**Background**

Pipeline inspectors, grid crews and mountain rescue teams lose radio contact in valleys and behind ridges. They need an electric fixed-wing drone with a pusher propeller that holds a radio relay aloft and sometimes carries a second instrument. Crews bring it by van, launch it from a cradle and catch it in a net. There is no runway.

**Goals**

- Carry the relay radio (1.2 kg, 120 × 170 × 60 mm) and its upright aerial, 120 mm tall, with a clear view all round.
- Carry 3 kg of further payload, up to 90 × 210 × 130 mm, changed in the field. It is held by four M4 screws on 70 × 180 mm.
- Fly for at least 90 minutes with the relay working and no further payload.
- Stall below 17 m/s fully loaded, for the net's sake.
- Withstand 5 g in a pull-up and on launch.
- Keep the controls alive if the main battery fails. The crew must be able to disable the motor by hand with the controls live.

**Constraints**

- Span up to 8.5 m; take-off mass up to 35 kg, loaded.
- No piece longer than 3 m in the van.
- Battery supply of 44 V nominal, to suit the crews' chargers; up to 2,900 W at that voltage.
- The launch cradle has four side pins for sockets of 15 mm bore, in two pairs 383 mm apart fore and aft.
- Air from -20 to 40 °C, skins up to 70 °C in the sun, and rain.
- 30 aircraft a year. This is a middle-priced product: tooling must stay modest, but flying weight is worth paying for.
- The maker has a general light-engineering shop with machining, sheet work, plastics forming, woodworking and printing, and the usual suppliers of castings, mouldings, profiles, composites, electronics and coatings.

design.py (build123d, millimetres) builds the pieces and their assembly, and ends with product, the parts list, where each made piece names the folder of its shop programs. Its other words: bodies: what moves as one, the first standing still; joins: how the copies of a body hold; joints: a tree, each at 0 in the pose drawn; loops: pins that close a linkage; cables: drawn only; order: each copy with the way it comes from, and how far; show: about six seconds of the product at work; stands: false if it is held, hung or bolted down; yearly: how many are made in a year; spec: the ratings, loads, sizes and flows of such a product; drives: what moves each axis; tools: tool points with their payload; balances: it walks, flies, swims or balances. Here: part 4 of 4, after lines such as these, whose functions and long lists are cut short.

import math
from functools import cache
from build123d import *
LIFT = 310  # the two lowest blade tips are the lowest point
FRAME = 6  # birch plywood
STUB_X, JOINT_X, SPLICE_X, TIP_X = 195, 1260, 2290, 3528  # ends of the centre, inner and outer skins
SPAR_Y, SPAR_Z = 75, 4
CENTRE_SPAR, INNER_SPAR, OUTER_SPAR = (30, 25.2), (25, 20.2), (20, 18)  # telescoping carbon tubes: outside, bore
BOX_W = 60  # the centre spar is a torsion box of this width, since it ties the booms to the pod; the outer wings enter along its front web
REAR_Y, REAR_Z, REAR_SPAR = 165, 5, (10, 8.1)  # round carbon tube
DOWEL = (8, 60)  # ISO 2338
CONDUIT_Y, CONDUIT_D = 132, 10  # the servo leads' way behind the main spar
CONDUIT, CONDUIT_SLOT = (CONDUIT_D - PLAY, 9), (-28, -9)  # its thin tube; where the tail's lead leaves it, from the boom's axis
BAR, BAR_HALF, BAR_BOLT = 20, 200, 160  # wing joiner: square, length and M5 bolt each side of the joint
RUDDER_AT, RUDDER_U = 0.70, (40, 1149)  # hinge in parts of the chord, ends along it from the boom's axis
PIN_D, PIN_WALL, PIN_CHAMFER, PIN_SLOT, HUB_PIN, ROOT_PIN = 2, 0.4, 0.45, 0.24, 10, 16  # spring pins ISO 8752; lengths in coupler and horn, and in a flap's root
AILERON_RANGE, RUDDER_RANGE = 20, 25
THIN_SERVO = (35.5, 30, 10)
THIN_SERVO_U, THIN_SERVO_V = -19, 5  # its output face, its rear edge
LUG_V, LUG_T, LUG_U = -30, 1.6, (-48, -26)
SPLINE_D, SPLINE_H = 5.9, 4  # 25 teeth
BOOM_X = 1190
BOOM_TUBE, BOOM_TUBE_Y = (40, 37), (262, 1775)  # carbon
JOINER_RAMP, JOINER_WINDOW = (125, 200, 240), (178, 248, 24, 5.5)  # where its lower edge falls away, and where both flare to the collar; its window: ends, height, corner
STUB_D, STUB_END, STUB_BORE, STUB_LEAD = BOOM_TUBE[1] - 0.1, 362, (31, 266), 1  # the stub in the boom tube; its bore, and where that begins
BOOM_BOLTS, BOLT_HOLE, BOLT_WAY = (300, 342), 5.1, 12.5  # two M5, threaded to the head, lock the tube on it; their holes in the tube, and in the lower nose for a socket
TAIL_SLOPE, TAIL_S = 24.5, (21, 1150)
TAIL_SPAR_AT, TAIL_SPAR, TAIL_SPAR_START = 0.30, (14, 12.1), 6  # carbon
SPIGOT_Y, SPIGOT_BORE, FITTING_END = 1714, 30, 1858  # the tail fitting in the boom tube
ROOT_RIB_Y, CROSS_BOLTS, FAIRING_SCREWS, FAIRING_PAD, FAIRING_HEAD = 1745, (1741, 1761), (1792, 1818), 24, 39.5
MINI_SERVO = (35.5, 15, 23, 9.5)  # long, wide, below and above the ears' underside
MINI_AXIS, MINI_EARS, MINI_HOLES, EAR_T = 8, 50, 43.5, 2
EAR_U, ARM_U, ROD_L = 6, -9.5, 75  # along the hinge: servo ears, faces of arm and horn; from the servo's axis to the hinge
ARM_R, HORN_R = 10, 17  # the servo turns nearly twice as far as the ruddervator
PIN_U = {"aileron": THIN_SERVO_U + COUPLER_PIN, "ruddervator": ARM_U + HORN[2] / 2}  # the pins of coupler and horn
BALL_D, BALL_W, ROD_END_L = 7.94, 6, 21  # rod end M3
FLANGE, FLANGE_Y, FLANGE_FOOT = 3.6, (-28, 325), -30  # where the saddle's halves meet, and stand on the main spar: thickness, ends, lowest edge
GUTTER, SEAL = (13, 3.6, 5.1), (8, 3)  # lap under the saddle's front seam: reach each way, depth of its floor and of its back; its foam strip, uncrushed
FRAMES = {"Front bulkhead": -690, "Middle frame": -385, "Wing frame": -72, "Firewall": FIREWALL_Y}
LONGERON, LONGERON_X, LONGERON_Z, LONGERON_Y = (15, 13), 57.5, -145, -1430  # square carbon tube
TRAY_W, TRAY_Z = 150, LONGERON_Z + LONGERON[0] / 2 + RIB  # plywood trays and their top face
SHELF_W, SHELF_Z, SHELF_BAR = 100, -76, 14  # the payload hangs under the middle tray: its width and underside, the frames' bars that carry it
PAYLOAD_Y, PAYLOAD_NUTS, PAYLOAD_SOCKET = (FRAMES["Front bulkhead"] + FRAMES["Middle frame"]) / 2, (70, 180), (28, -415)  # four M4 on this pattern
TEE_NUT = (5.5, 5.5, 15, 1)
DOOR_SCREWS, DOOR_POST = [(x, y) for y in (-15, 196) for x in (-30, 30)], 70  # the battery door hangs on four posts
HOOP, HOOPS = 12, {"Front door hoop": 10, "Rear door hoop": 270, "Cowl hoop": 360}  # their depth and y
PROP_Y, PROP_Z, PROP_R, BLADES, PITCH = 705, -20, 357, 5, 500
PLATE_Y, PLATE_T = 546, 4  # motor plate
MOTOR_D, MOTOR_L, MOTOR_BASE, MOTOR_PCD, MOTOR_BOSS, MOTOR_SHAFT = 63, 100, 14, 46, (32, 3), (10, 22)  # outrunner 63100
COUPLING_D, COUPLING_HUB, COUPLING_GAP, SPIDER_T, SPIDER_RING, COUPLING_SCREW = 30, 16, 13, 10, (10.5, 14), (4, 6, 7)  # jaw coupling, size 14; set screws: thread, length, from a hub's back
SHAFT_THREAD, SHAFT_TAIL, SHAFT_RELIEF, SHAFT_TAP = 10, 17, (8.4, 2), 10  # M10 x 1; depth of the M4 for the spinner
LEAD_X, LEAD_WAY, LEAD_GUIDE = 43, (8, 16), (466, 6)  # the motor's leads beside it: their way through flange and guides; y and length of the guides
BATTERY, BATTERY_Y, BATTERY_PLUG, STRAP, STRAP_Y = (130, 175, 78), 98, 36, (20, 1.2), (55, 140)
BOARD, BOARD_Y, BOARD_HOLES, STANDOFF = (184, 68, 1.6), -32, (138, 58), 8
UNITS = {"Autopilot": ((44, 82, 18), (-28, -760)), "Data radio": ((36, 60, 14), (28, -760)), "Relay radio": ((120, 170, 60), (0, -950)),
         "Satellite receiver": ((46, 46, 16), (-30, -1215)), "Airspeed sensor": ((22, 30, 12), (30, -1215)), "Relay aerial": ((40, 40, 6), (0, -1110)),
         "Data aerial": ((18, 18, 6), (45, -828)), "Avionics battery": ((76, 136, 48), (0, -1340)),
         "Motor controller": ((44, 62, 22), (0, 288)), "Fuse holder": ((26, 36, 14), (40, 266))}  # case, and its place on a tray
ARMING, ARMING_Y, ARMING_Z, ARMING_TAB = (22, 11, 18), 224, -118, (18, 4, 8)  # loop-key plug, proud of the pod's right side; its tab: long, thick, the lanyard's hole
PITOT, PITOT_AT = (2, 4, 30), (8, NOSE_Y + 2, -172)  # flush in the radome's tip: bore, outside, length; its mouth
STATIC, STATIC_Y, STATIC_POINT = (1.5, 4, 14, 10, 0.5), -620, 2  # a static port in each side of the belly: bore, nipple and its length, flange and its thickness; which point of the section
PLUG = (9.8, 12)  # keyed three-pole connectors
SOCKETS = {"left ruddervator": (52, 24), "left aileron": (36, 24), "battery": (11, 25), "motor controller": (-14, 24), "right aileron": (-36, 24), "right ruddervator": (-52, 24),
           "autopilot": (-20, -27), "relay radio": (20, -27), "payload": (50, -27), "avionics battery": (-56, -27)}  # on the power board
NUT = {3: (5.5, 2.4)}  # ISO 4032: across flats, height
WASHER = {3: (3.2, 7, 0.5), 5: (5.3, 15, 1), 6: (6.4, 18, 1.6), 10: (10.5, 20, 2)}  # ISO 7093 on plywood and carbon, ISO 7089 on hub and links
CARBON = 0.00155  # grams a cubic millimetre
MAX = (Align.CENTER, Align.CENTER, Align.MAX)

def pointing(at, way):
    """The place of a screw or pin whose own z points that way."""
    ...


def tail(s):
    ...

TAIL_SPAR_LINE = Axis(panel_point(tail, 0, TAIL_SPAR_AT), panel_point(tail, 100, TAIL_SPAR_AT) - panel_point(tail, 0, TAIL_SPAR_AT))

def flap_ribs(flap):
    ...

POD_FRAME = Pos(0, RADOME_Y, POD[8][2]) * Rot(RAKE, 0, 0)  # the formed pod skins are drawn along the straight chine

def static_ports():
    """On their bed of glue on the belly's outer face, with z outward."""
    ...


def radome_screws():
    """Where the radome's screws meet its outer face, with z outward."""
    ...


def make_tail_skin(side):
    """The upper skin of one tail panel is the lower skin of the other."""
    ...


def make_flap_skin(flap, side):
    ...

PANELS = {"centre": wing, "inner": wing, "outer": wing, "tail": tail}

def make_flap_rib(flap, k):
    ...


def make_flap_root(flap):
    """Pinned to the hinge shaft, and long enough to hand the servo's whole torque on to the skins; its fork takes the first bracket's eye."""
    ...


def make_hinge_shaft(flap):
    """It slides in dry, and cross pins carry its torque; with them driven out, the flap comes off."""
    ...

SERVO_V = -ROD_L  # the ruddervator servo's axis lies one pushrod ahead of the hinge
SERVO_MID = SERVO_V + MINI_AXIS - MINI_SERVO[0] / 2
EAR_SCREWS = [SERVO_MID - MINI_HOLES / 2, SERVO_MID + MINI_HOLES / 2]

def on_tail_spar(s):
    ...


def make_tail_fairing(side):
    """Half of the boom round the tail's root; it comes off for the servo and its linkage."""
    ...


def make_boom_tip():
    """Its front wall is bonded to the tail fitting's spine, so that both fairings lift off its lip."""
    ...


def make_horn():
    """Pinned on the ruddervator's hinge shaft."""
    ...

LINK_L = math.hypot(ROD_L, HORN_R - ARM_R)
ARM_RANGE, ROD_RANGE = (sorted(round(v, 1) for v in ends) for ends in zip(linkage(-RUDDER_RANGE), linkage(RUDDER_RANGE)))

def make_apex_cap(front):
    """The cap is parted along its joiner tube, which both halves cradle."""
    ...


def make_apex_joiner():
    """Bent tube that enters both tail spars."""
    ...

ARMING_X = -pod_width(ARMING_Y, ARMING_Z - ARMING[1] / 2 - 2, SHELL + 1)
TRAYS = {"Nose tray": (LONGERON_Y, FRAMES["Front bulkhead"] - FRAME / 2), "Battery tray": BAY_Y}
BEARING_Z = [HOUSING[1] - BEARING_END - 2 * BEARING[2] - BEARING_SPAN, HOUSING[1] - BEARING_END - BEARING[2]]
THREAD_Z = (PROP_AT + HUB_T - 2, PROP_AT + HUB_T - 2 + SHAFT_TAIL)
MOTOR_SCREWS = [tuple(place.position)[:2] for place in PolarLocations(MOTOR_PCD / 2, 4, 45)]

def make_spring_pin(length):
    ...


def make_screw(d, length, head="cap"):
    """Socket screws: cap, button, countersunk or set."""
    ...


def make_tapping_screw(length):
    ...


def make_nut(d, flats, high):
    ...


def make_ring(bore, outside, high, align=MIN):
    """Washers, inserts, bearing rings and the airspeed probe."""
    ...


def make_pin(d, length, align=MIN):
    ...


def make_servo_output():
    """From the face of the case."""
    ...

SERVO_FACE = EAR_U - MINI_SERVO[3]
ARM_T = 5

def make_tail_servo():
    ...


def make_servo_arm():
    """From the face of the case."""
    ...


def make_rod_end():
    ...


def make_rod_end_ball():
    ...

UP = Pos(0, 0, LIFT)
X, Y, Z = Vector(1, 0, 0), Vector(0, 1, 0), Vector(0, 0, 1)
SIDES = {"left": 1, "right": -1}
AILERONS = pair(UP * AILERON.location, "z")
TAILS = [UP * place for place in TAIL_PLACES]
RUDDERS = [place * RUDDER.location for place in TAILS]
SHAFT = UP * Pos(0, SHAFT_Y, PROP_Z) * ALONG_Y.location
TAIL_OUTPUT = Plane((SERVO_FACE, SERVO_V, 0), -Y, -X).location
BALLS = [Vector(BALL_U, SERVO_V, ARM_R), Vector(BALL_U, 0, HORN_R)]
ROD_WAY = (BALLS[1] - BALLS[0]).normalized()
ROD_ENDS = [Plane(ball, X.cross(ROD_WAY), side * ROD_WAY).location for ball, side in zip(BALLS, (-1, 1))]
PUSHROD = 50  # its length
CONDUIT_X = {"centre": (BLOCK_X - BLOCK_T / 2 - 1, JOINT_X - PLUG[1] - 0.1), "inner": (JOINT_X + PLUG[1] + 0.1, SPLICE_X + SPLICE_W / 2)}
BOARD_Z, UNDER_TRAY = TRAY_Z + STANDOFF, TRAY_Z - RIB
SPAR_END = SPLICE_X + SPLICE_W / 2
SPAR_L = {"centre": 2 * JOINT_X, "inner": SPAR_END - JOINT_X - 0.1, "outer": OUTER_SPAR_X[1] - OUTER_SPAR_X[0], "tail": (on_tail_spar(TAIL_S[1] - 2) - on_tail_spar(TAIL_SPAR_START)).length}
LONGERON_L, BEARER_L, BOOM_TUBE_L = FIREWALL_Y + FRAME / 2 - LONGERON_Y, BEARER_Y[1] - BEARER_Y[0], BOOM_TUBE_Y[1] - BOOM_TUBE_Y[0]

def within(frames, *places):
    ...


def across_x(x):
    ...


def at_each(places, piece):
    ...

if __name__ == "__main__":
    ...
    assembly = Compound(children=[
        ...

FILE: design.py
        *at_each(TAILS, make_tail_skin(1)),  # Tail skin A
        *at_each(TAILS, make_tail_skin(-1)),  # Tail skin B
        *at_each(TAILS, make_tail_fairing(1)),  # Tail fairing A
        *at_each(TAILS, make_tail_fairing(-1)),  # Tail fairing B
        *at_each(within(TAILS, *[pointing((0, y, side * FAIRING_HEAD), side * Z) for side in (1, -1) for y in FAIRING_SCREWS]), make_screw(3, 20, "countersunk")),  # Fairing screw
        *at_each(TAILS, make_boom_tip()),  # Boom tip
        UP * make_apex_joiner(),  # Apex joiner-1
        UP * make_apex_cap(True),  # Front apex cap-1
        UP * make_apex_cap(False),  # Rear apex cap-1

        *at_each(RUDDERS, make_tail_servo()),  # Tail servo
        *at_each(within(RUDDERS, *[pointing((EAR_U - EAR_T, v, 0), -X) for v in EAR_SCREWS]), make_tapping_screw(9.5)),  # Servo screw
        *at_each(within(RUDDERS, TAIL_OUTPUT), make_servo_output()),  # Tail servo output
        *at_each(within(RUDDERS, TAIL_OUTPUT), make_servo_arm()),  # Servo arm
        *at_each(within(RUDDERS, pointing((ARM_U, SERVO_V, 0), -X)), make_screw(3, 6, "button")),  # Arm screw
        *at_each(within(RUDDERS, *ROD_ENDS), make_rod_end()),  # Rod end
        *at_each(within(RUDDERS, *ROD_ENDS), make_rod_end_ball()),  # Rod end ball
        *at_each(within(RUDDERS, *[pointing(ball + X * BALL_W / 2, X) for ball in BALLS]), make_ring(*WASHER[3])),  # Link washer
        *at_each(within(RUDDERS, *[pointing(ball - X * BALL_W / 2, -X) for ball in BALLS]), make_screw(3, 12)),  # Link screw
        *at_each(within(RUDDERS, pointing(BALLS[0] + ROD_WAY * (LINK_L + PUSHROD) / 2, ROD_WAY)), make_pin(3, PUSHROD, MAX)),  # Pushrod
        *at_each(within(RUDDERS, *[end * pointing((0, 0, -ROD_END_L), -Z) for end in ROD_ENDS]), make_nut(3, *NUT[3])),  # Pushrod nut
        *at_each(within(RUDDERS, across_x(ARM_U)), make_horn()),  # Horn
        *at_each(within(RUDDERS, Plane((PIN_U["ruddervator"], HUB_PIN / 2, 0), X, Y).location), make_spring_pin(HUB_PIN)),  # Horn pin
        *at_each(RUDDERS, make_hinge_shaft("ruddervator")),  # Ruddervator shaft
        *at_each(RUDDERS, make_flap_skin("ruddervator", 1)),  # Ruddervator skin A
        *at_each(RUDDERS, make_flap_skin("ruddervator", -1)),  # Ruddervator skin B
        *at_each(within(RUDDERS, across_x(flap_ribs("ruddervator")[0])), make_flap_rib("ruddervator", 0)),  # Ruddervator rib A
        *at_each(within(RUDDERS, across_x(flap_ribs("ruddervator")[1])), make_flap_rib("ruddervator", 1)),  # Ruddervator rib B
        *at_each(RUDDERS, make_flap_root("ruddervator")),  # Ruddervator root
    ])


# ======== The product

WHITE, GREY, DARK = "#f4f4f2", "#8b8c8e", "#38393b"
LETTERS = "ABCD"
WING_SKINS = [f"{side} {section} {face} skin" for side in ("Left", "Right") for section in ("centre", "inner", "outer") for face in ("upper", "lower")]
WING_CORES = [name.replace("skin", "core") for name in WING_SKINS]
NOSE_STRIPS = ["Centre nose strip", *(f"{side} {section} nose strip" for side in ("Left", "Right") for section in ("inner", "outer")), "Tail nose strip"]


def lettered(name, count):
    return [f"{name} {letter}" for letter in LETTERS[:count]]


def made(material, finish, *names):
    return {name: {"folder": name.lower().replace(" ", "_"), "material": material, "finish": finish} for name in names}


def standard(designation, *names):
    return {name: {"bought": designation} for name in names}


def sold(what, material, finish, grams, *threads):
    entry = {"bought": what, "material": material, "finish": finish, "grams": grams}
    return entry | {"threads": list(threads)} if threads else entry


def tapped(d, start, end, male=False, pitch=None):
    return {"male": male, "d": d, "pitch": pitch or {3: 0.5, 4: 0.7, 5: 0.8, 6: 1}[d], "from": list(start), "to": list(end)}


def carbon(shape, size, length, note=""):
    area = (size[0] ** 2 - size[1] ** 2) * (1 if shape == "square" else math.pi / 4)
    return sold(f"{shape} roll-wrapped carbon tube {size[0]} x {size[1]}, cut to {length:.0f}{note}", "carbon fibre", "black plastic", round(CARBON * area * length))


def spring_pin(length):
    return sold(f"slotted spring pin ISO 8752 {PIN_D} x {length}, heavy duty, 2.82 kN", "spring steel", "oiled spring steel", {10: 0.146, 16: 0.236}[length]) | {"flexible": True}


MOTOR = "brushless outrunner motor 63100, 65 KV, 12S, 41 A rated, 65 A peak, Hall sensors and thermistor, keyed shaft 10"
JAW_COUPLING = "jaw coupling size 14, 98 Shore A, 12.5 N m, keyed bores 10"
WING_SERVO, TAIL_SERVO = "thin digital wing servo 10 mm, steel gears, 1 N m and 1.5 A at 7.4 V, 25T spline", "digital mini servo 15 mm, steel gears, 2 N m and 3 A at 7.4 V, 25T spline"
ROD_END = "female rod end M3, right-hand, bore 3, 2.4 kN"
OUTPUT_THREAD = tapped(3, (0, 0, SPLINE_H), (0, 0, -2))

PIECES = {
    **made("ASA", f"{WHITE} plastic", *WING_SKINS, *lettered("Tail skin", 2), *lettered("Aileron skin", 2), *lettered("Ruddervator skin", 2), "Pod top", "Left saddle half", "Right saddle half", "Upper cowl",
           *NOSE_STRIPS, "Left chine strip", "Right chine strip"),
    **made("ASA", f"{GREY} plastic", "Left radome half", "Right radome half", "Boom shell", "Radome lip", "Radome crown strip", "Radome keel strip", "Boom strip"),
    **made("ASA", f"{DARK} plastic", "Pod belly", "Battery door", "Battery door tail", "Lower cowl"),
    **made("foam", "#e6d9a8 plastic", *WING_CORES, *lettered("Tail core", 2)),  # rigid closed-cell polyurethane board
    **made("PA12", f"{WHITE} plastic", "Left servo bay", "Right servo bay", "Left servo cover", "Right servo cover", "Hinge bracket", "Aileron root", "Ruddervator root", "Spinner skirt", "Spinner cone"),
    **made("PA12", f"{GREY} plastic", "Tail fitting", "Motor mount", "Upper boom nose", "Lower boom nose", *lettered("Tail fairing", 2), "Boom tip",
           "Left tip cap", "Right tip cap", "Front apex cap", "Rear apex cap", "Arming holder", "Probe pad", "Gutter"),
    **made("PA12", f"{DARK} plastic", "Payload hatch", "Hatch lip"),
    **made("plywood", "birch", *FRAMES, *HOOPS, "Tail ring", "Battery stop", *TRAYS, "Middle tray", "Centre rib", "Inner rib", *lettered("Tail rib", 2), *lettered("Aileron rib", 2),
           *lettered("Ruddervator rib", 2), "Aileron web", "Ruddervator web", *lettered("Boom former", 4)),
    **made("maple", f"{GREY} paint", "Blade"),
    **made("aluminium 7075-T6", "aluminium", "Joiner bar", "Boom joiner", "Hub half", "Aileron shaft", "Ruddervator shaft"),
    **made("aluminium 6061-T6", "aluminium", "Wing block", "Bearer bush", "Launch tube", "Horn", "Apex joiner", "Motor plate", "Bearing housing", "Inner sleeve", "Outer sleeve", "Hub spacer"),
    **made("stainless steel 303", "stainless steel", "Propeller shaft"),
    **made("FR4", "green", "Power board"),
    "Centre spar": sold(f"rectangular carbon tube {BOX_W} x {CENTRE_SPAR[0]} x {(CENTRE_SPAR[0] - CENTRE_SPAR[1]) / 2:.1f}, half lengthwise and half 45 degree plies, cut to {SPAR_L['centre']}, drilled", "carbon fibre", "black plastic", 1550),
    "Spar sleeve": carbon("square", INNER_SPAR, BAR_HALF, ", drilled"),
    "Inner spar": carbon("square", INNER_SPAR, SPAR_L["inner"], ", drilled"), "Outer spar": carbon("square", OUTER_SPAR, SPAR_L["outer"]), "Longeron": carbon("square", LONGERON, LONGERON_L),
    "Centre rear spar": carbon("round", REAR_SPAR, SPAR_L["centre"]), "Inner rear spar": carbon("round", REAR_SPAR, SPAR_L["inner"]), "Tail spar": carbon("round", TAIL_SPAR, SPAR_L["tail"]),
    **{f"{side} boom tube": carbon("round", BOOM_TUBE, BOOM_TUBE_L, ", drilled") for side in ("Left", "Right")}, "Wing bearer": carbon("square", INNER_SPAR, BEARER_L, ", drilled"),
    **{f"{section.title()} conduit": sold(f"polypropylene tube {CONDUIT[0]} x {CONDUIT[1]}, cut to {x1 - x0:.0f}", "polypropylene", "white plastic", round(0.011 * (x1 - x0))) for section, (x0, x1) in CONDUIT_X.items()},
    "Saddle seal": sold(f"self-adhesive closed-cell EPDM foam strip {SEAL[0]} x {SEAL[1]}", "EPDM foam", "black rubber", 1),
    "Motor stator": sold(MOTOR, "steel", "black paint", 720, *[tapped(4, (x, y, -PLATE_T), (x, y, -PLATE_T - 8)) for x, y in MOTOR_SCREWS]), "Motor bell": sold(MOTOR, "steel", "black paint", 530),
    "Coupling hub": sold(f"hub of {JAW_COUPLING}", "sintered steel", "steel", 85, tapped(COUPLING_SCREW[0], (COUPLING_D / 2, 0, COUPLING_SCREW[2]), (MOTOR_SHAFT[0] / 2, 0, COUPLING_SCREW[2]))),
    "Coupling spider": sold(f"spider of {JAW_COUPLING}", "polyurethane rubber", "red rubber", 4),
    "Aileron servo": sold(WING_SERVO, "aluminium", "black paint", 26), "Aileron servo output": sold(WING_SERVO, "steel", "steel", 1.3, OUTPUT_THREAD),
    "Tail servo": sold(TAIL_SERVO, "aluminium", "black paint", 42), "Tail servo output": sold(TAIL_SERVO, "steel", "steel", 1.3, OUTPUT_THREAD),
    "Coupler": sold("servo shaft coupler, 25T spline to 6 mm, cross-drilled 2", "aluminium", "aluminium", 2),
    "Coupler pin": spring_pin(HUB_PIN), "Horn pin": spring_pin(HUB_PIN), "Flap pin": spring_pin(ROOT_PIN),
    "Servo arm": sold(f"servo arm 25T, {ARM_R} mm, M3", "aluminium", "red paint", 2, tapped(3, (0, ARM_R, SERVO_FACE - ARM_U), (0, ARM_R, SERVO_FACE - ARM_U - ARM_T))),
    "Rod end": sold(ROD_END, "steel", "zinc steel", 4.5, tapped(3, (0, 0, -ROD_END_L), (0, 0, 10 - ROD_END_L))), "Rod end ball": sold(ROD_END, "bearing steel", "chrome", 1.5),
    "Battery": sold("lithium-ion pack 12S4P, 44 V 20 Ah, 80 A peak, with protection board, thermistor and XT90-S plug", "plastic", "blue plastic", 3500),
    "Avionics battery": sold("lithium-ion pack 12S1P, 44 V 5 Ah, 10 A peak, in a hard case with two ears, with protection board, thermistor and XT30 plug", "plastic", "blue plastic", 900),
    "Battery strap": sold("hook-and-loop strap 20 x 500", "fabric", "black fabric", 8),
    "Autopilot": sold("autopilot 5 V 3 W with inertial unit, barometer and compass", "plastic", "black plastic", 75),
    "Data radio": sold("data radio and backup receiver 5 V 2 W", "plastic", "grey plastic", 40),
    "Relay radio": sold("fan-cooled relay radio 18 to 60 V 40 W", "aluminium", "aluminium", 1200),
    "Relay aerial": sold("omnidirectional aerial 2.4 GHz, 3 dBi, on its foot", "plastic", "white plastic", 60), "Data aerial": sold("whip aerial 868 MHz on its foot", "plastic", "black plastic", 15),
    "Satellite receiver": sold("satellite receiver 5 V 0.5 W with patch aerial", "plastic", "black plastic", 40),
    "Airspeed sensor": sold("air data sensor 5 V, for pitot and static pressure, with a tee on its static side", "plastic", "black plastic", 14),
    "Static port": sold(f"flanged static port, bore {STATIC[0]}, nipple {STATIC[1]}", "aluminium", "black paint", 0.5),
    "Airspeed probe": sold(f"pitot tube {PITOT[1]} x {PITOT[2]}, bore {PITOT[0]}", "aluminium", "aluminium", 0.8),
    "Motor controller": sold("brushless motor controller 12S, 80 A, set to a limit of 65 A, with Hall and thermistor inputs; it cuts the current back from 100 C", "aluminium", "black paint", 150),
    "Fuse holder": sold("two-way fuse holder with fuses of 70 A and 7.5 A, 58 V", "plastic", "black plastic", 45),
    "Arming socket": sold("XT90-S anti-spark socket, 90 A", "plastic", "yellow plastic", 8), "Arming plug": sold("XT90 arming plug with bridged poles and pull tab, 90 A", "plastic", "red plastic", 12),
    "Wing socket": sold("keyed three-pole socket 5 A", "plastic", "black plastic", 2), "Wing plug": sold("keyed three-pole plug 5 A", "plastic", "black plastic", 2),
    "Tail connector": sold("latching three-pole plug and socket 5 A", "plastic", "black plastic", 4),
    "Payload socket": sold("keyed three-pole socket 5 A", "plastic", "black plastic", 2),
    "Payload nut": sold("pronged tee nut M4, flange 15, zinc steel", "mild steel", "zinc steel", 1.8, tapped(4, (0, 0, -TEE_NUT[1]), (0, 0, TEE_NUT[3]))),
    "Door post": sold(f"hexagon standoff M3 x {DOOR_POST}, female-female, 5.5 across flats, aluminium", "aluminium", "aluminium", 4, tapped(3, (0, 0, 0), (0, 0, 10)), tapped(3, (0, 0, DOOR_POST), (0, 0, DOOR_POST - 10))),
    "Board standoff": sold(f"hexagon standoff M3 x {STANDOFF}, female-female, 5.5 across flats, brass", "brass", "brass", 1.3, tapped(3, (0, 0, 0), (0, 0, STANDOFF))),
    "Circlip": sold("bore circlip DIN 472 28 x 1.2, groove 29.4 x 1.3", "spring steel", "blackened spring steel", 1.8),
    "Motor key": sold("parallel key DIN6885 A 3 x 3 x 14, steel C45", "steel", "steel", 1), "Hub key": sold("parallel key DIN6885 A 4 x 4 x 16, steel C45", "steel", "steel", 1.9),
    **standard("BEARING 6001", "Bearing inner ring", "Bearing outer ring"), **standard(f"ISO2338 {DOWEL[0]}x{DOWEL[1]}", "Wing dowel"), **standard(f"ROD M3x{PUSHROD}", "Pushrod"),
    **standard("ISO7380 M3x5", "Board screw"), **standard("ISO7380 M3x6", "Standoff screw", "Arm screw"), **standard("ISO7380 M3x8", "Radome screw", "Post screw", "Hatch screw"),
    **standard("ISO7380 M3x10", "Unit screw"), **standard("ISO7380 M5x20", "Joiner bolt"), **standard("TAPPING 2.9x9.5", "Servo screw"), **standard("ISO4026 M4x6", "Coupling screw"), **standard("ISO4026 M5x8", "Balance screw"),
    **standard("ISO10642 M3x12", "Cowl screw"), **standard("ISO10642 M3x16", "Door screw", "Cover screw"), **standard("ISO10642 M3x20", "Fairing screw"),
    **standard("ISO4762 M3x12", "Link screw"), **standard("ISO4762 M4x10", "Plate screw"), **standard("ISO4762 M4x12", "Spinner screw", "Upper cowl screw"), **standard("ISO4762 M4x16", "Motor screw"), **standard("ISO4017 M5x40", "Boom bolt"),
    **standard("ISO4762 M4x50", "Tail bolt"), **standard("ISO4762 M5x16", "Mount bolt"), **standard("ISO4762 M4x35", "Blade bolt"), **standard("ISO4762 M6x35", "Wing bolt"),
    **standard("ISO4032 M3", "Pushrod nut"), **standard("ISO10511 M10x1", "Propeller nut"), **standard("ISO10511 M3", "Unit nut"), **standard("ISO10511 M4", "Tail nut", "Blade nut"),
    "Mount washer": sold("large washer ISO7093 M5, 15 x 1, zinc steel", "mild steel", "zinc steel", 1.2), "Wing washer": sold("large washer ISO7093 M6, 18 x 1.6, zinc steel", "mild steel", "zinc steel", 2.8),
    **standard("ISO7089 M10", "Propeller washer"), **standard("ISO7089 M3", "Link washer"),
    **standard("INSERT M3x4", "M3 insert"), **standard("INSERT M4x6", "Plate insert", "Upper cowl insert"), **standard("INSERT M5x8", "Mount insert"),
}
PIECES["Propeller shaft"]["threads"] = [tapped(SHAFT_THREAD, (0, 0, THREAD_Z[1]), (0, 0, THREAD_Z[0] + SHAFT_RELIEF[1]), True, 1), tapped(4, (0, 0, THREAD_Z[1]), (0, 0, THREAD_Z[1] - SHAFT_TAP))]


def numbered(name, count, after=0):
    return [f"{name}-{after + k + 1}" for k in range(count)]


def way(place, direction):
    return [round(v, 5) for v in (place * Pos(direction)).position - place.position]


def spot(place, *point):
    return [round(v, 3) for v in (place * Pos(*point)).position]


def put(copies, direction=None, travel=40):
    step = {"put": [copies] if isinstance(copies, str) else copies}
    return step | {"from": list(direction), "travel": travel} if direction is not None else step


def built(name, steps, direction, travel):
    """A group that is built aside, and then put in."""
    return [{"group": name, "steps": steps}, put(f"@{name}", direction, travel)]


def joined(how, copies, *others):
    return [[copy, other, how] for copy in ([copies] if isinstance(copies, str) else copies) for other in others]


class Side:
    """The copies, joins, joints and steps of one wing, boom and tail panel."""

    def __init__(self, name):
        self.name, self.hand, self.k = name, SIDES[name], list(SIDES).index(name)
        self.out, self.aileron, self.tail, self.rudder = self.hand * X, AILERONS[self.k], TAILS[self.k], RUDDERS[self.k]
        self.down = way(self.aileron, -self.hand * Z)

    def one(self, *names):
        copies = [f"{name}-{self.k + 1}" for name in names]
        return copies if len(copies) > 1 else copies[0]

    def some(self, name, count, after=0):
        return numbered(name, count, after + self.k * count)

    def own(self, name):
        return f"{self.name.title()} {name}-1"

    def skins(self, section):
        return self.own(f"{section} upper skin"), self.own(f"{section} lower skin")

    def cores(self, section):
        return self.own(f"{section} upper core"), self.own(f"{section} lower core")

    def layers(self, section):
        """Upper and lower core, upper and lower skin, and the nose strip of a panel."""
        if section == "tail":
            return self.one(*lettered("Tail core", 2)), self.one(*lettered("Tail skin", 2)), self.one("Tail nose strip")
        return self.cores(section), self.skins(section), self.one("Centre nose strip") if section == "centre" else self.own(f"{section} nose strip")

    def skinned(self, section, up=Z):
        cores, skins, strip = self.layers(section)
        down = -Vector(up)
        return [put(cores[1], down), put(cores[0], up), put(skins[1], down, 60), put(strip, up), put(skins[0], up, 60)]

    def flap(self, flap):
        """Skins, root block and ribs, shaft, and the root's pins."""
        return self.one(*lettered(f"{flap} skin", 2)), self.one(f"{flap} root", *lettered(f"{flap} rib", 2)), self.one(f"{flap} shaft"), self.some("Flap pin", 2, 0 if flap == "Aileron" else 4)

    def bodies(self):
        on_arm, on_horn = zip(*(self.some(name, 2) for name in ("Rod end ball", "Link screw", "Link washer")))
        flap = lambda skins, ribs, shaft, pins: [*skins, *ribs, shaft, *pins]
        return {f"{self.name} aileron": [*flap(*self.flap("Aileron")), *self.one("Aileron servo output", "Coupler", "Coupler pin")],
                f"{self.name} ruddervator": [*flap(*self.flap("Ruddervator")), *self.one("Horn", "Horn pin"), *on_horn],
                f"{self.name} servo arm": [*self.one("Servo arm", "Tail servo output", "Arm screw"), *on_arm],
                f"{self.name} pushrod": [self.one("Pushrod"), *self.some("Rod end", 2), *self.some("Pushrod nut", 2)]}

    def joints(self):
        hinge = lambda name, on, place, at, ends: {"name": f"{self.name} {name}", "type": "hinge", "on": on, "moves": f"{self.name} {name}", "at": spot(place, *at), "axis": way(place, X), "range": ends}
        return [hinge("aileron", "frame", self.aileron, (0, 0, 0), [-AILERON_RANGE, AILERON_RANGE]), hinge("servo arm", "frame", self.rudder, (ARM_U, SERVO_V, 0), ARM_RANGE),
                hinge("pushrod", f"{self.name} servo arm", self.rudder, BALLS[0], ROD_RANGE),
                hinge("ruddervator", "frame", self.rudder, (RUDDER_U[0], 0, 0), [-RUDDER_RANGE, RUDDER_RANGE])]

    def drives(self):
        return [{"joint": f"{self.name} aileron", "by": self.one("Aileron servo", "Aileron servo output"), "rated": 0.5, "peak": 1, "speed": 400},
                {"joint": f"{self.name} servo arm", "by": self.one("Tail servo", "Tail servo output"), "rated": 1, "peak": 2, "speed": 400}]

    def joins(self):
        one, some, own = self.one, self.some, self.own
        centre, tail, formers = some("Centre rib", 2), one(*lettered("Tail rib", 2)), one(*lettered("Boom former", 4))
        shells, noses, tail_skins = some("Boom shell", 2), one("Upper boom nose", "Lower boom nose"), one(*lettered("Tail skin", 2))
        cores = {section: self.layers(section)[0] for section in PANELS}
        glued = [([*centre, *one("Boom joiner", "Wing block"), cores["centre"][0]], "Centre spar-1", "Centre rear spar-1"), (cores["centre"][1], "Centre spar-1"), (centre, *self.skins("centre")),
                 (one("Centre conduit"), centre[0], cores["centre"][0]), (one("Spar sleeve"), "Centre spar-1"), (own("saddle half"), "Centre spar-1", centre[0]),
                 (one("Wing dowel"), "Centre rear spar-1"), (one("Wing socket"), centre[-1]), (one("Wing plug"), one("Inner rib")),
                 ([one("Inner rib"), own("servo bay")], *one("Inner spar", "Inner rear spar"), *self.skins("inner")), (cores["inner"], one("Inner spar")), (cores["inner"][0], *one("Inner rear spar", "Inner conduit")),
                 (one("Inner conduit"), own("servo bay")), one("Outer spar", "Inner spar"), (cores["outer"], one("Outer spar")),
                 ([one("Aileron web"), own("servo bay"), own("tip cap")], *self.skins("outer")), (some("Hinge bracket", 3), one("Aileron web")),
                 (formers, *shells), (formers[-1], own("boom tube")), (noses, one("Boom joiner")), (noses[0], noses[1]), (shells[0], shells[1]), (some("Boom strip", 2), *shells, *formers[1:3]),
                 (one("Tail spar", "Tail connector"), one("Tail fitting")), (tail, *one("Tail spar", "Ruddervator web")), (cores["tail"], one("Tail spar")), ([*tail, *one("Ruddervator web", "Tail fitting")], *tail_skins),
                 (some("Hinge bracket", 3, 6), one("Ruddervator web")), ("Apex joiner-1", one("Tail spar")), one("Boom tip", "Tail fitting")]
        for halves, skins, strip in map(self.layers, PANELS):
            glued += [halves, skins, *zip(halves, skins), (strip, *skins)]
        pressed = [(some("M3 insert", 2), own("servo bay")), (some("M3 insert", 4, 4), one("Tail fitting")), one("Coupler pin", "Coupler", "Aileron shaft"), one("Horn pin", "Horn", "Ruddervator shaft"),
                   one("Coupler", "Aileron servo output")]  # the spline drives by its teeth, and slides out by hand
        for flap in ("Aileron", "Ruddervator"):
            skins, ribs, shaft, pins = self.flap(flap)
            glued += [(ribs, *skins), skins]
            pressed += [(pins, ribs[0], shaft)]
        return [*(join for row in glued for join in joined("glue", *row)), *(join for row in pressed for join in joined("press", *row))]

    def flap_steps(self, flap, place):
        (skin_a, skin_b), ribs, *_ = self.flap(flap)
        return built(f"{self.name} {flap.lower()} shell", [put(skin_b), put(ribs, way(place, Z)), put(skin_a, way(place, Z))], way(place, Y), 40)

    def centre_wing(self):
        one, own, ribs, out = self.one, self.own, self.some("Centre rib", 2), self.out
        return [put(one("Spar sleeve"), out, 220), put(ribs[0], out, 1100), put(one("Boom joiner"), out, 130), put(ribs[1], out),
                put(one("Centre conduit"), out, 1250), put(one("Wing socket"), out), *self.skinned("centre"),
                put(one("Wing dowel"), out), put(one("Joiner bar"), out, 220), put(self.some("Joiner bolt", 2)[0], -Z)]

    def outer_wing(self):
        one, some, own, out, along, aft, down = self.one, self.some, self.own, self.out, way(self.aileron, X), way(self.aileron, Y), self.down
        servo = [put(one("Aileron servo", "Aileron servo output")), put(one("Coupler"), along, 10)]
        steps = [put(one("Inner spar")), put(one("Inner rib"), -out), put(one("Inner rear spar"), out, 1100),
                 *built(f"{self.name} servo bay", [put(own("servo bay")), put(some("M3 insert", 2), down, 20)], out, 30), put(one("Inner conduit"), -out, 1100), put(one("Wing plug"), -out),
                 put(one("Outer spar"), out, 200), put(one("Aileron web"), aft, 20), put(some("Hinge bracket", 3), aft, 20),
                 *self.skinned("inner"), *self.skinned("outer"),
                 *self.flap_steps("Aileron", self.aileron), *built(f"{self.name} aileron servo", servo, down, 30), put(one("Aileron shaft"), along, 1200), put(one("Coupler pin"), down, 20),
                 put(self.flap("Aileron")[3], down, 25), put(own("servo cover"), down, 20), put(some("Cover screw", 2), down, 25), put(own("tip cap"), out, 30)]
        return [*built(f"{self.name} outer wing", steps, out, 220), put(some("Joiner bolt", 2)[1], -Z)]

    def boom(self):
        one, some = self.one, self.some
        return [put(self.own("boom tube"), Y, 110), put(some("Boom bolt", 2), -Z, 50), put(one(*lettered("Boom former", 4)), Y, 1400), put(one("Upper boom nose"), Z, 70),
                put(one("Lower boom nose"), -Z, 70), *[put(strip, side * X, 30) for strip, side in zip(some("Boom strip", 2), (1, -1))], put(some("Boom shell", 2)[0], Z, 70), put(some("Boom shell", 2)[1], -Z, 70)]

    def tail_panel(self):
        one, some, inserts, ends, nuts = self.one, self.some, self.some("M3 insert", 4, 4), self.some("Rod end", 2), self.some("Pushrod nut", 2)
        spar, top, under, root, aft = way(self.tail, TAIL_SPAR_LINE.direction), way(self.tail, Z), way(self.tail, -Z), way(self.rudder, -X), way(self.rudder, Y)
        rod_ways = [way(self.rudder, side * ROD_WAY) for side in (-1, 1)]
        link = [put(one("Pushrod")), *[put(nut, side, 15) for nut, side in zip(nuts, rod_ways)], *[put([end, ball], side, 15) for end, ball, side in zip(ends, some("Rod end ball", 2), rod_ways)]]
        steps = [put(one("Tail fitting")), put(inserts[:2], top, 10), put(inserts[2:], under, 10), put(one("Tail connector"), -Y, 20), put(one("Tail spar"), spar, 70),
                 put(one(*lettered("Tail rib", 2)), spar, 1120), put(one("Ruddervator web"), aft, 20), put(some("Hinge bracket", 3, 6), aft, 20), *self.skinned("tail", top),
                 *self.flap_steps("Ruddervator", self.rudder), put(one("Ruddervator shaft"), root, 1200), put(self.flap("Ruddervator")[3], top, 25),
                 put(one("Horn"), root, 15), put(one("Horn pin"), aft, 15), put(one("Tail servo", "Tail servo output"), root), put(some("Servo screw", 2), root, 20), put(one("Servo arm"), root, 10),
                 put(one("Arm screw"), root, 10), put(some("Link washer", 2), root, 10), *built(f"{self.name} link", link, root, 15), put(some("Link screw", 2), root, 20)]
        return built(f"{self.name} tail panel", steps, way(self.tail, -TAIL_SPAR_LINE.direction), 120)

    def tail_fairing(self):
        one, screws, top, under = self.one, self.some("Fairing screw", 4), way(self.tail, Z), way(self.tail, -Z)
        return [put(self.some("Tail bolt", 2), top, 60), put(self.some("Tail nut", 2), under, 20), put(one("Boom tip"), Y, 130), put(one("Tail fairing A"), top, 60), put(screws[:2], top),
                put(one("Tail fairing B"), under, 60), put(screws[2:], under)]


HALVES = [Side(name) for name in SIDES]
POD_UP, POD_DOWN = way(POD_FRAME, Z), way(POD_FRAME, -Z)
COWL_INSERTS, RADOME_INSERTS, HATCH_INSERTS, BOSS_INSERTS = numbered("M3 insert", 2, 12), numbered("M3 insert", 6, 14), numbered("M3 insert", 2, 20), numbered("Upper cowl insert", 2)
NOSE_UNITS = [name for name, (_, (_, y)) in UNITS.items() if y < FRAMES["Front bulkhead"]]
BAY_UNITS = [name for name in UNITS if name not in NOSE_UNITS]


def unit_steps(names, after):
    return [put([f"{name}-1" for name in names], Z), put(numbered("Unit screw", 2 * len(names), after), Z, 140), put(numbered("Unit nut", 2 * len(names), after), -Z, 15)]


BATTERY_TRAY = [put("Battery tray-1"), put(numbered("Battery stop", 2), Z, 15), put(numbered("Door post", 4), -Z), put(numbered("Post screw", 4), Z, 15), put(numbered("Board standoff", 4), Z), put(numbered("Standoff screw", 4), -Z, 15),
                put("Power board-1", Z), put(numbered("Board screw", 4), Z, 15), *unit_steps(BAY_UNITS, 2 * len(NOSE_UNITS)), put("Arming holder-1", Z), put("Arming socket-1", -X)]
FIREWALL = [put("Motor mount-1"), put(numbered("Mount insert", 4), -Y, 15), put(numbered("Plate insert", 4), Y, 15), put(COWL_INSERTS, -Z, 15), put("Firewall-1", -Y), put(numbered("Mount washer", 4), -Y, 10),
            put(numbered("Mount bolt", 4), -Y, 25)]
SPINDLE = [put("Propeller shaft-1"), put("Motor key-2", -Z, 10), put(["Bearing inner ring-1", "Bearing outer ring-1"], Y, 150), put("Inner sleeve-1", Y, 140), put("Outer sleeve-1", Y, 140), put(["Bearing inner ring-2", "Bearing outer ring-2"], Y, 100)]
MOTOR_UNIT = [put(["Motor stator-1", "Motor bell-1"]), put("Motor key-1", -Z, 10), put("Coupling hub-1", Y, 25), put("Coupling screw-1", X, 15), put("Coupling spider-1", Y, 20)]
POWER_UNIT = [put("Bearing housing-1"), *built("spindle", SPINDLE, Y, 110), put("Circlip-1", Y, 90), put("Coupling hub-2", -Y, 60), put("Coupling screw-2", -X, 20), put("Motor plate-1", -Y, 10),
              *built("motor", MOTOR_UNIT, -Y, 45), put(numbered("Motor screw", 4), Y, 25)]
PROPELLER = [put("Hub half-1"), put("Spinner skirt-1", -Y), put(numbered("Blade", BLADES), Y, 20), put("Hub half-2", Y, 20), put(numbered("Blade bolt", BLADES), -Y, 60), put(numbered("Blade nut", BLADES), Y, 20),
             put(numbered("Balance screw", BLADES), Y, 15)]
CENTRE_WING = [put("Left saddle half-1"), put("Right saddle half-1", -X, 20), put(numbered("Wing block", 2), -Z, 70), put("Centre spar-1", X, 1500), put("Centre rear spar-1", X, 1500), *(step for half in HALVES for step in half.centre_wing())]
TAIL_UNIT = [put("Apex joiner-1"), *(step for half in HALVES for step in half.tail_panel()), put("Front apex cap-1", -Y, 90), put("Rear apex cap-1", Y, 90)]
RADOME_WAYS, RADOME_STRIPS = [way(place, Z) for place in radome_screws()], ["Radome crown strip-1", "Radome keel strip-1"]
POD_TOP = [put("Gutter-1"), put("Saddle seal-1", POD_UP, 70), put("Pod top-1", POD_UP, 70)]
POD_BELLY = [put("Pod belly-1"), *built("hatch lip", [put("Hatch lip-1"), put(HATCH_INSERTS, -Z, 15)], POD_UP, 200),
             *[put(port, way(place, Z), 20) for port, place in zip(numbered("Static port", 2), static_ports())]]

ORDER = [put("Wing frame-1"), put(numbered("Longeron", 2), -Y, 430), put(["Middle frame-1", "Front bulkhead-1"], -Y, 1100), *built("battery tray", BATTERY_TRAY, Z, 200), put("Middle tray-1", -Y, 320),
         put(numbered("Payload nut", 4), Z, 15), put("Payload socket-1", -Z, 20),
         *built("nose tray", [put("Nose tray-1"), *unit_steps(NOSE_UNITS, 0)], Z, 60), put(numbered("Wing bearer", 2), Y, 450), put(numbered("Bearer bush", 4), Z, 30), *built("firewall", FIREWALL, Y, 30),
         put(numbered("Launch tube", 2), X, 260), put("Left chine strip-1", X, 20), put("Right chine strip-1", -X, 20), *built("pod top", POD_TOP, POD_UP, 100),
         *built("power unit", POWER_UNIT, Y, 90), put(numbered("Plate screw", 4), Y, 20),
         *built("upper cowl", [put("Upper cowl-1"), put(BOSS_INSERTS, -Y, 15), put("Tail ring-1", -Z, 70)], Y, 420), put(numbered("Upper cowl screw", 2), -Y, 15),
         *built("centre wing", CENTRE_WING, Z, 80), put(numbered("Wing washer", 4), -Z, 10), put(numbered("Wing bolt", 4), -Z, 25), put("Battery-1", X, 220), {"put": numbered("Battery strap", 2), "in_place": "threaded"},
         *built("pod belly", POD_BELLY, POD_DOWN, 220), put("Payload hatch-1", POD_DOWN, 30), put(numbered("Hatch screw", 2), -Z, 15),
         *built("radome lip", [put("Radome lip-1"), *[put(insert, out, 10) for insert, out in zip(RADOME_INSERTS, RADOME_WAYS)]], -Y, 650),
         *(step for half in HALVES for step in half.boom()), *built("tail", TAIL_UNIT, Y, 100), *(step for half in HALVES for step in (*half.tail_fairing(), *half.outer_wing())),
         *built("door", [put("Battery door-1"), put("Battery door tail-1", Y, 20), put(["Front door hoop-1", "Rear door hoop-1"], Z, 220)], POD_DOWN, 220), put(numbered("Door screw", 4), -Z),
         *built("lower cowl", [put("Lower cowl-1"), put("Cowl hoop-1", Z, 190)], -Z, 190), put(numbered("Cowl screw", 2), -Z),
         put("Hub spacer-1", Y, 90), put("Hub key-1", -Z, 10), *built("propeller", PROPELLER, Y, 80), put("Propeller washer-1", Y, 20), put("Propeller nut-1", Y, 20), put("Spinner cone-1", Y), put("Spinner screw-1", Y, 70),
         *built("radome", [put("Left radome half-1"), put("Probe pad-1", -X), put("Airspeed probe-1", -Y, 35), put(RADOME_STRIPS, -X, 30), put("Right radome half-1", -X, 30)], -Y, 650),
         *[put(screw, out, 15) for screw, out in zip(numbered("Radome screw", 6), RADOME_WAYS)], put("Arming plug-1", -X)]

# ASA is cemented to ASA with its solvent cement; all other bonds are toughened epoxy, on abraded and primed faces
JOINS = [*joined("glue", [f"{name}-1" for name in (*FRAMES, *TRAYS)], *numbered("Longeron", 2)), *joined("glue", numbered("Battery stop", 2), "Battery tray-1"),
         *joined("glue", numbered("Wing bearer", 2), "Middle frame-1", "Wing frame-1", "Firewall-1"), *(join for k in range(2) for join in joined("glue", numbered("Bearer bush", 2, 2 * k), f"Wing bearer-{k + 1}")),
         *joined("glue", numbered("Launch tube", 2), *numbered("Wing bearer", 2)), *joined("glue", "Launch tube-1", "Wing frame-1"), *joined("glue", "Launch tube-2", "Firewall-1"),
         *joined("glue", "Middle tray-1", "Front bulkhead-1", "Middle frame-1", "Payload socket-1"), *joined("press", numbered("Payload nut", 4), "Middle tray-1"),
         *joined("glue", ["Hatch lip-1", *numbered("Static port", 2)], "Pod belly-1"), *joined("glue", "Gutter-1", "Pod top-1", "Saddle seal-1"), *joined("glue", numbered("Blade", BLADES), *numbered("Hub half", 2)),
         *joined("glue", ["Front bulkhead-1", "Middle frame-1", "Wing frame-1", "Radome lip-1"], "Pod top-1", "Pod belly-1"), *joined("glue", "Pod belly-1", "Pod top-1"),
         *joined("glue", "Left radome half-1", "Right radome half-1", "Probe pad-1"), *joined("glue", "Airspeed probe-1", "Probe pad-1"),
         *joined("glue", "Upper cowl-1", "Tail ring-1"), *joined("glue", "Left saddle half-1", "Right saddle half-1"),
         *joined("glue", RADOME_STRIPS, "Left radome half-1", "Right radome half-1"), *joined("glue", ["Left chine strip-1", "Right chine strip-1"], "Pod top-1", "Pod belly-1", "Middle frame-1"),
         *joined("glue", "Arming holder-1", "Battery tray-1", "Arming socket-1"), *joined("glue", "Spinner skirt-1", "Hub half-1"), *joined("glue", "Front apex cap-1", "Rear apex cap-1", "Apex joiner-1"),
         *joined("glue", "Rear apex cap-1", "Apex joiner-1"), *joined("press", "Motor key-1", "Motor bell-1"), *joined("snap", "Circlip-1", "Bearing housing-1"),
         *joined("glue", ["Front door hoop-1", "Battery door tail-1"], "Battery door-1"), *joined("glue", "Rear door hoop-1", "Battery door tail-1"),
         *joined("glue", "Cowl hoop-1", "Lower cowl-1"), *joined("glue", numbered("Battery strap", 2), *numbered("Longeron", 2)),
         *joined("tie", numbered("Battery strap", 2), "Battery-1"),  # closed by hook and loop
         *joined("press", "Arming plug-1", "Arming socket-1"),  # held by its sprung contacts, and pulled by hand
         *joined("glue", "Spinner screw-1", "Propeller shaft-1"),  # medium thread locker, which every screw without a lock nut gets where it enters metal
         *joined("press", RADOME_INSERTS, "Radome lip-1"), *joined("press", HATCH_INSERTS, "Hatch lip-1"), *joined("press", BOSS_INSERTS, "Upper cowl-1"),  # all inserts are melted in, and hold by their knurl
         *joined("press", [*COWL_INSERTS, *numbered("Mount insert", 4), *numbered("Plate insert", 4)], "Motor mount-1"), *(join for half in HALVES for join in half.joins())]


def lead(d, colour, *corners):
    """A cable on the airframe along these corners, each rounded to three and a half diameters."""
    corners = [Vector(p) + Vector(0, 0, LIFT) for p in corners]
    ways = [(b - a).normalized() for a, b in zip(corners, corners[1:])]
    points = [(corners[0], ways[0])]
    for corner, before, after in zip(corners[1:], ways, ways[1:]):
        reach = max(3.5 * d * math.tan(math.radians(before.get_angle(after)) / 2), d)
        points += [(corner - before * reach, before), (corner + after * reach, after)]
    points.append((corners[-1], ways[-1]))
    return {"d": d, "finish": f"{colour} rubber", "through": [["frame", [round(v, 2) for v in p], [round(v, 4) for v in w]] for p, w in points]}


def from_socket(name, rise):
    x, y = SOCKETS[name]
    return (x, BOARD_Y + y, BOARD_Z + BOARD[2]), (x, BOARD_Y + y, rise)


def onto(unit, dx, dy, drop):
    """Down from the height drop onto a unit's top face."""
    (_, _, high), (x, y) = UNITS[unit]
    return (x + dx, y + dy, drop), (x + dx, y + dy, TRAY_Z + high)


SLACK = [(0, 300, 0), (-12, 220, -7), (-12, 90, -7), (12, 90, -7), (12, 150, -7), (0, 150, 14), (0, 70, 14), (0, 35, 0)]  # a fold in the boom tube lets the tail come out to be unplugged: x, ahead of the fitting, z


def servo_leads(half):
    hand, name, low = half.hand, half.name, FLANGE_FOOT - 1
    local = lambda place, *point: (place * Pos(*point)).position - Vector(0, 0, LIFT)
    to_wing = lambda socket, x, y: [*from_socket(f"{name} {socket}", -85), (hand * x, -22, -55), (hand * x, -22, low), (hand * x, y, low), (hand * x, y, SPAR_Z)]
    boom, beside, servo_u = hand * BOOM_X, hand * (BOOM_X + CONDUIT_SLOT[1] - 8), sum(LUG_U) / 2
    return [lead(3, "black", *to_wing("aileron", 9, CONDUIT_Y - 2), (hand * (JOINT_X - PLUG[1]), CONDUIT_Y - 2, SPAR_Z)),
            lead(3, "black", (hand * (JOINT_X + PLUG[1]), CONDUIT_Y, SPAR_Z), (hand * (SPAR_END + 20), CONDUIT_Y, SPAR_Z), local(half.aileron, servo_u, LUG_V - 14, 0), local(half.aileron, servo_u, THIN_SERVO_V - THIN_SERVO[1], 0)),
            lead(3, "black", *to_wing("ruddervator", 15, CONDUIT_Y + 2), (beside, CONDUIT_Y + 2, SPAR_Z), (beside, REAR_Y - 5, -4), (beside, JOINER_WINDOW[0] + 10, -4), (boom, JOINER_WINDOW[1] - 25, 0),
                 (boom, STUB_BORE[1] + 5, 0), (boom + 8, BOOM_BOLTS[0] - 10, 0), (boom + 8, STUB_END, 0), *[(boom + x, SPIGOT_Y - ahead, z) for x, ahead, z in SLACK], (boom, SPIGOT_Y - PLUG[1], 0)),
            lead(3, "black", *[local(half.tail, *p) for p in ((-2, SPIGOT_Y + PLUG[1], 0), (-10, CROSS_BOLTS[0] - 4, 0), (-10, FITTING_END, 0))], local(half.rudder, 0, SERVO_MID - MINI_SERVO[0] / 2, 0))]


def motor_lead(d, colour, dx, hand, dz):
    base, x, z = PLATE_Y - MOTOR_BASE / 2, hand * LEAD_X, PROP_Z + dz
    entry = math.sqrt(MOTOR_D ** 2 / 4 - dz ** 2)
    return lead(d, colour, *onto("Motor controller", dx, 24, -85)[::-1], (dx, 365, -85), (x, PLATE_Y - MOTOR_L, z), (x, base - LEAD_X + entry, z), (hand * entry, base, z))


OVER_SHELF = SHELF_Z + FRAME + 14.5


def forward(socket, dx=0, to=None):
    """From the board, up to the slot over the middle tray; the payload's room under it stays free."""
    start, (x, y, z) = (Vector(p) + dx * X for p in from_socket(socket, -90))
    return start, (x, y, z), (x, -220, z), (to or x, FRAMES["Middle frame"] + 45, OVER_SHELF)


def static_hose(place, hand):
    nipple, past = ((place * Pos(0, 0, -STATIC[2] - more)).position for more in (0, 20))
    return lead(4, "white", nipple, past, (hand * 90, FRAMES["Front bulkhead"] + 20, -110), (hand * 90, -1170, -92), *onto("Airspeed sensor", 5 * hand, 0, -92))


POLE, BATTERY_END, BATTERY_MID, ARMING_BACK = 5.5, BATTERY_Y + BATTERY[1] / 2 + ARMING[2], TRAY_Z + BATTERY[2] / 2, ARMING_X + ARMING[2]
CABLES = [lead(4.5, "red", (BATTERY_PLUG + POLE, BATTERY_END, BATTERY_MID), *onto("Fuse holder", 3.5, -11, BATTERY_MID)),
          lead(4.5, "red", *onto("Fuse holder", 0, 8, -78)[::-1], (-35, ARMING_Y + POLE, -78), (-65, ARMING_Y + POLE, ARMING_Z), (ARMING_BACK, ARMING_Y + POLE, ARMING_Z)),
          lead(4.5, "red", (ARMING_BACK, ARMING_Y - POLE, ARMING_Z), (-55, ARMING_Y - POLE, ARMING_Z), (-25, ARMING_Y - POLE, -92), *onto("Motor controller", -8, -22, -92)),
          lead(4.5, "black", (BATTERY_PLUG - POLE, BATTERY_END, BATTERY_MID), (BATTERY_PLUG - POLE, 228, BATTERY_MID), *onto("Motor controller", 8, -22, -92)),
          *[motor_lead(4.5, colour, dx, 1, dz) for colour, dx, dz in (("blue", 16, -5.6), ("yellow", 8, 0), ("red", 0, 5.6))], motor_lead(3, "grey", -12, -1, 0),
          lead(2.5, "red", *onto("Fuse holder", -4, 14, -50)[::-1], *[Vector(p) + 2.5 * X for p in from_socket("battery", -50)[::-1]]),
          lead(2.5, "black", *onto("Motor controller", 16, -22, -53)[::-1], *[Vector(p) - 2.5 * X for p in from_socket("battery", -53)[::-1]]),
          *[lead(2.5, colour, *forward("avionics battery", dx), (SOCKETS["avionics battery"][0] + dx, -720, OVER_SHELF), (-70, -850, -110 + dx), (-70, -1290, -110 + dx), (-UNITS["Avionics battery"][0][0] / 2, -1290, -110 + dx))
            for colour, dx in (("red", 2.5), ("black", -2.5))],
          lead(3, "grey", *from_socket("motor controller", -50), *onto("Motor controller", -17, -10, -50)),
          lead(5, "grey", *forward("autopilot"), *onto("Autopilot", 8, 30, OVER_SHELF)), lead(4, "black", *forward("relay radio"), *onto("Relay radio", 20, 70, OVER_SHELF)),
          lead(4, "black", *forward("payload", to=PAYLOAD_SOCKET[0]), (*PAYLOAD_SOCKET, OVER_SHELF), (*PAYLOAD_SOCKET, SHELF_Z + FRAME)),
          lead(3, "grey", *onto("Autopilot", 14, 0, -100)[::-1], *onto("Data radio", -8, 0, -100)),
          lead(3, "grey", *onto("Autopilot", -14, -32, -100)[::-1], (-66, -850, -100), (-66, -1160, -100), *onto("Satellite receiver", -18, 18, -100)),
          lead(3, "grey", *onto("Autopilot", 0, -32, -100)[::-1], (-28, -853, -100), (68, -853, -100), (68, -1140, -100), *onto("Airspeed sensor", 0, 11, -104)),
          lead(3, "black", *onto("Relay radio", 0, -70, -58)[::-1], *onto("Relay aerial", 0, 16, -58)), lead(2.5, "black", *onto("Data radio", 8, -20, -105)[::-1], *onto("Data aerial", -6.5, 6.5, -105)),
          lead(4, "white", *[Vector(PITOT_AT) + reach * Y for reach in (PITOT[2], 60)], (-45, -1350, -175), (0, -1350, -160), (0, -1630, -130), (50, -1630, -125), (50, -1270, -100), *onto("Airspeed sensor", 0, -10, -100)),
          *[static_hose(place, hand) for place, hand in zip(static_ports(), SIDES.values())], *(cable for half in HALVES for cable in servo_leads(half))]


THRUST, WING_LIFT, LIFT_X = 150, 550, 1650  # newtons at full power; newtons on each wing in a 5 g pull-up, less its own weight, and where they act
TAIL_LOAD, LAUNCH_LOAD = 100, 783  # newtons on each tail panel at full ruddervator, and on each launch tube at 5 g with the further payload
MOTOR_RATED, MOTOR_PEAK, PROP_RPM = 6, 9.5, 2600  # N m at 41 and 65 A; at full throttle the propeller takes 7.2 N m on 44 V and 9 on a full pack
ARM_THROW = int(min(abs(end) for end in ARM_RANGE))


def flying(spin, roll, pitch, yaw, seconds):
    """The flaps' hinges run from root to tip on each side."""
    move = {"propeller": spin, "left aileron": roll, "right aileron": roll, "left servo arm": pitch + yaw, "right servo arm": yaw - pitch}
    return {"move": move, "seconds": seconds, "steady": True}


product = {
    "name": "Twin-boom endurance drone with pusher propeller",
    "yearly": 30,
    "pieces": PIECES,
    "bodies": {"frame": ["Wing frame-1"],
               "propeller": [*(f"{name}-1" for name in ("Propeller shaft", "Motor bell", "Coupling spider", "Inner sleeve", "Hub spacer", "Hub key", "Propeller washer", "Propeller nut", "Spinner skirt", "Spinner cone", "Spinner screw")),
                             *(copy for name in ("Bearing inner ring", "Hub half", "Motor key", "Coupling hub", "Coupling screw") for copy in numbered(name, 2)),
                             *(copy for name in ("Blade", "Blade bolt", "Blade nut", "Balance screw") for copy in numbered(name, BLADES))],
               **HALVES[0].bodies(), **HALVES[1].bodies()},
    "joins": JOINS,
    "joints": [{"name": "propeller", "type": "hinge", "on": "frame", "moves": "propeller", "at": spot(SHAFT, 0, 0, BEARING_Z[1]), "axis": [0, -1, 0]}, *(joint for half in HALVES for joint in half.joints())],
    "loops": [{"between": [f"{half.name} pushrod", f"{half.name} ruddervator"], "at": spot(half.rudder, *BALLS[1]), "axis": way(half.rudder, X)} for half in HALVES],
    "drives": [{"joint": "propeller", "by": ["Motor stator-1", "Motor bell-1"], "rated": MOTOR_RATED, "peak": MOTOR_PEAK, "speed": 6 * PROP_RPM}, *(drive for half in HALVES for drive in half.drives())],
    "tools": [{"on": "Middle tray-1", "at": [0, PAYLOAD_Y, SHELF_Z + LIFT], "payload_kg": 3}],
    "balances": True,
    "stands": False,
    # Main rail: 44 V from the pack (80 A peak) through the 70 A fuse and the arming plug to the controller on 12 AWG (red, black), then three 12 AWG phase leads (blue, yellow, red) and the lead of
    #   Hall sensors and thermistor (grey). Full throttle draws 50 A, or 62 A from a full pack; the controller stops at 65 A. Pulling the arming plug, or the autopilot's cut-off on the controller's
    #   signal lead, stops the motor and leaves the servos live.
    # Power board: 44 V on thin red and black leads from the main pack (behind the holder's 7.5 A fuse) and from the avionics battery, each through its own slow 5 A fuse and diode, so that either
    #   keeps the controls alive. Three servo rails of 7.4 V, 3 A: one for each ruddervator (3 A stalled), one for both ailerons (1.5 A each); sensors inside, no brakes. Three-core leads run in
    #   the conduit behind the main spar: through the wing plug to the aileron, through the boom and its connector to the tail.
    # Avionics rail: 5 V, 3 A, with the five pulse signals and the main pack's voltage on one lead to the autopilot, which feeds the data radio, the satellite receiver and the airspeed sensor
    #   (hoses to its probe and both static ports).
    # Payload rail: 44 V from the main pack, 3 A fuse, to the relay radio and to the payload socket. A coaxial lead runs from each radio to its aerial.
    "cables": CABLES,
    "order": ORDER,
    "show": [flying(360, 0, 0, 0, 0.8), flying(900, AILERON_RANGE, 0, 0, 0.9), flying(1440, -AILERON_RANGE, 0, 0, 0.9), flying(1980, 0, ARM_THROW, 0, 0.9), flying(2520, 0, -ARM_THROW, 0, 0.9),
             flying(3060, 0, 0, ARM_THROW, 0.9), flying(3600, 0, 0, 0, 0.9)],
    "spec": {"grams": 25000,
             "volts": 44, "watts": 2900,
             "loads": [{"joint": "propeller", "newton_metres": MOTOR_PEAK}, {"on": "Hub half-2", "newtons": THRUST, "way": [0, -1, 0]},
                       *({"on": half.one("Inner spar"), "newtons": WING_LIFT, "way": [0, 0, 1], "at": [half.hand * LIFT_X, SPAR_Y, SPAR_Z + LIFT]} for half in HALVES),
                       *({"on": half.one("Tail spar"), "newtons": TAIL_LOAD, "way": [0, 0, -1], "at": spot(half.tail, *on_tail_spar(TAIL_S[1] / 2))} for half in HALVES),
                       *({"on": tube, "newtons": LAUNCH_LOAD, "way": [0, -1, 0]} for tube in numbered("Launch tube", 2))]},
}
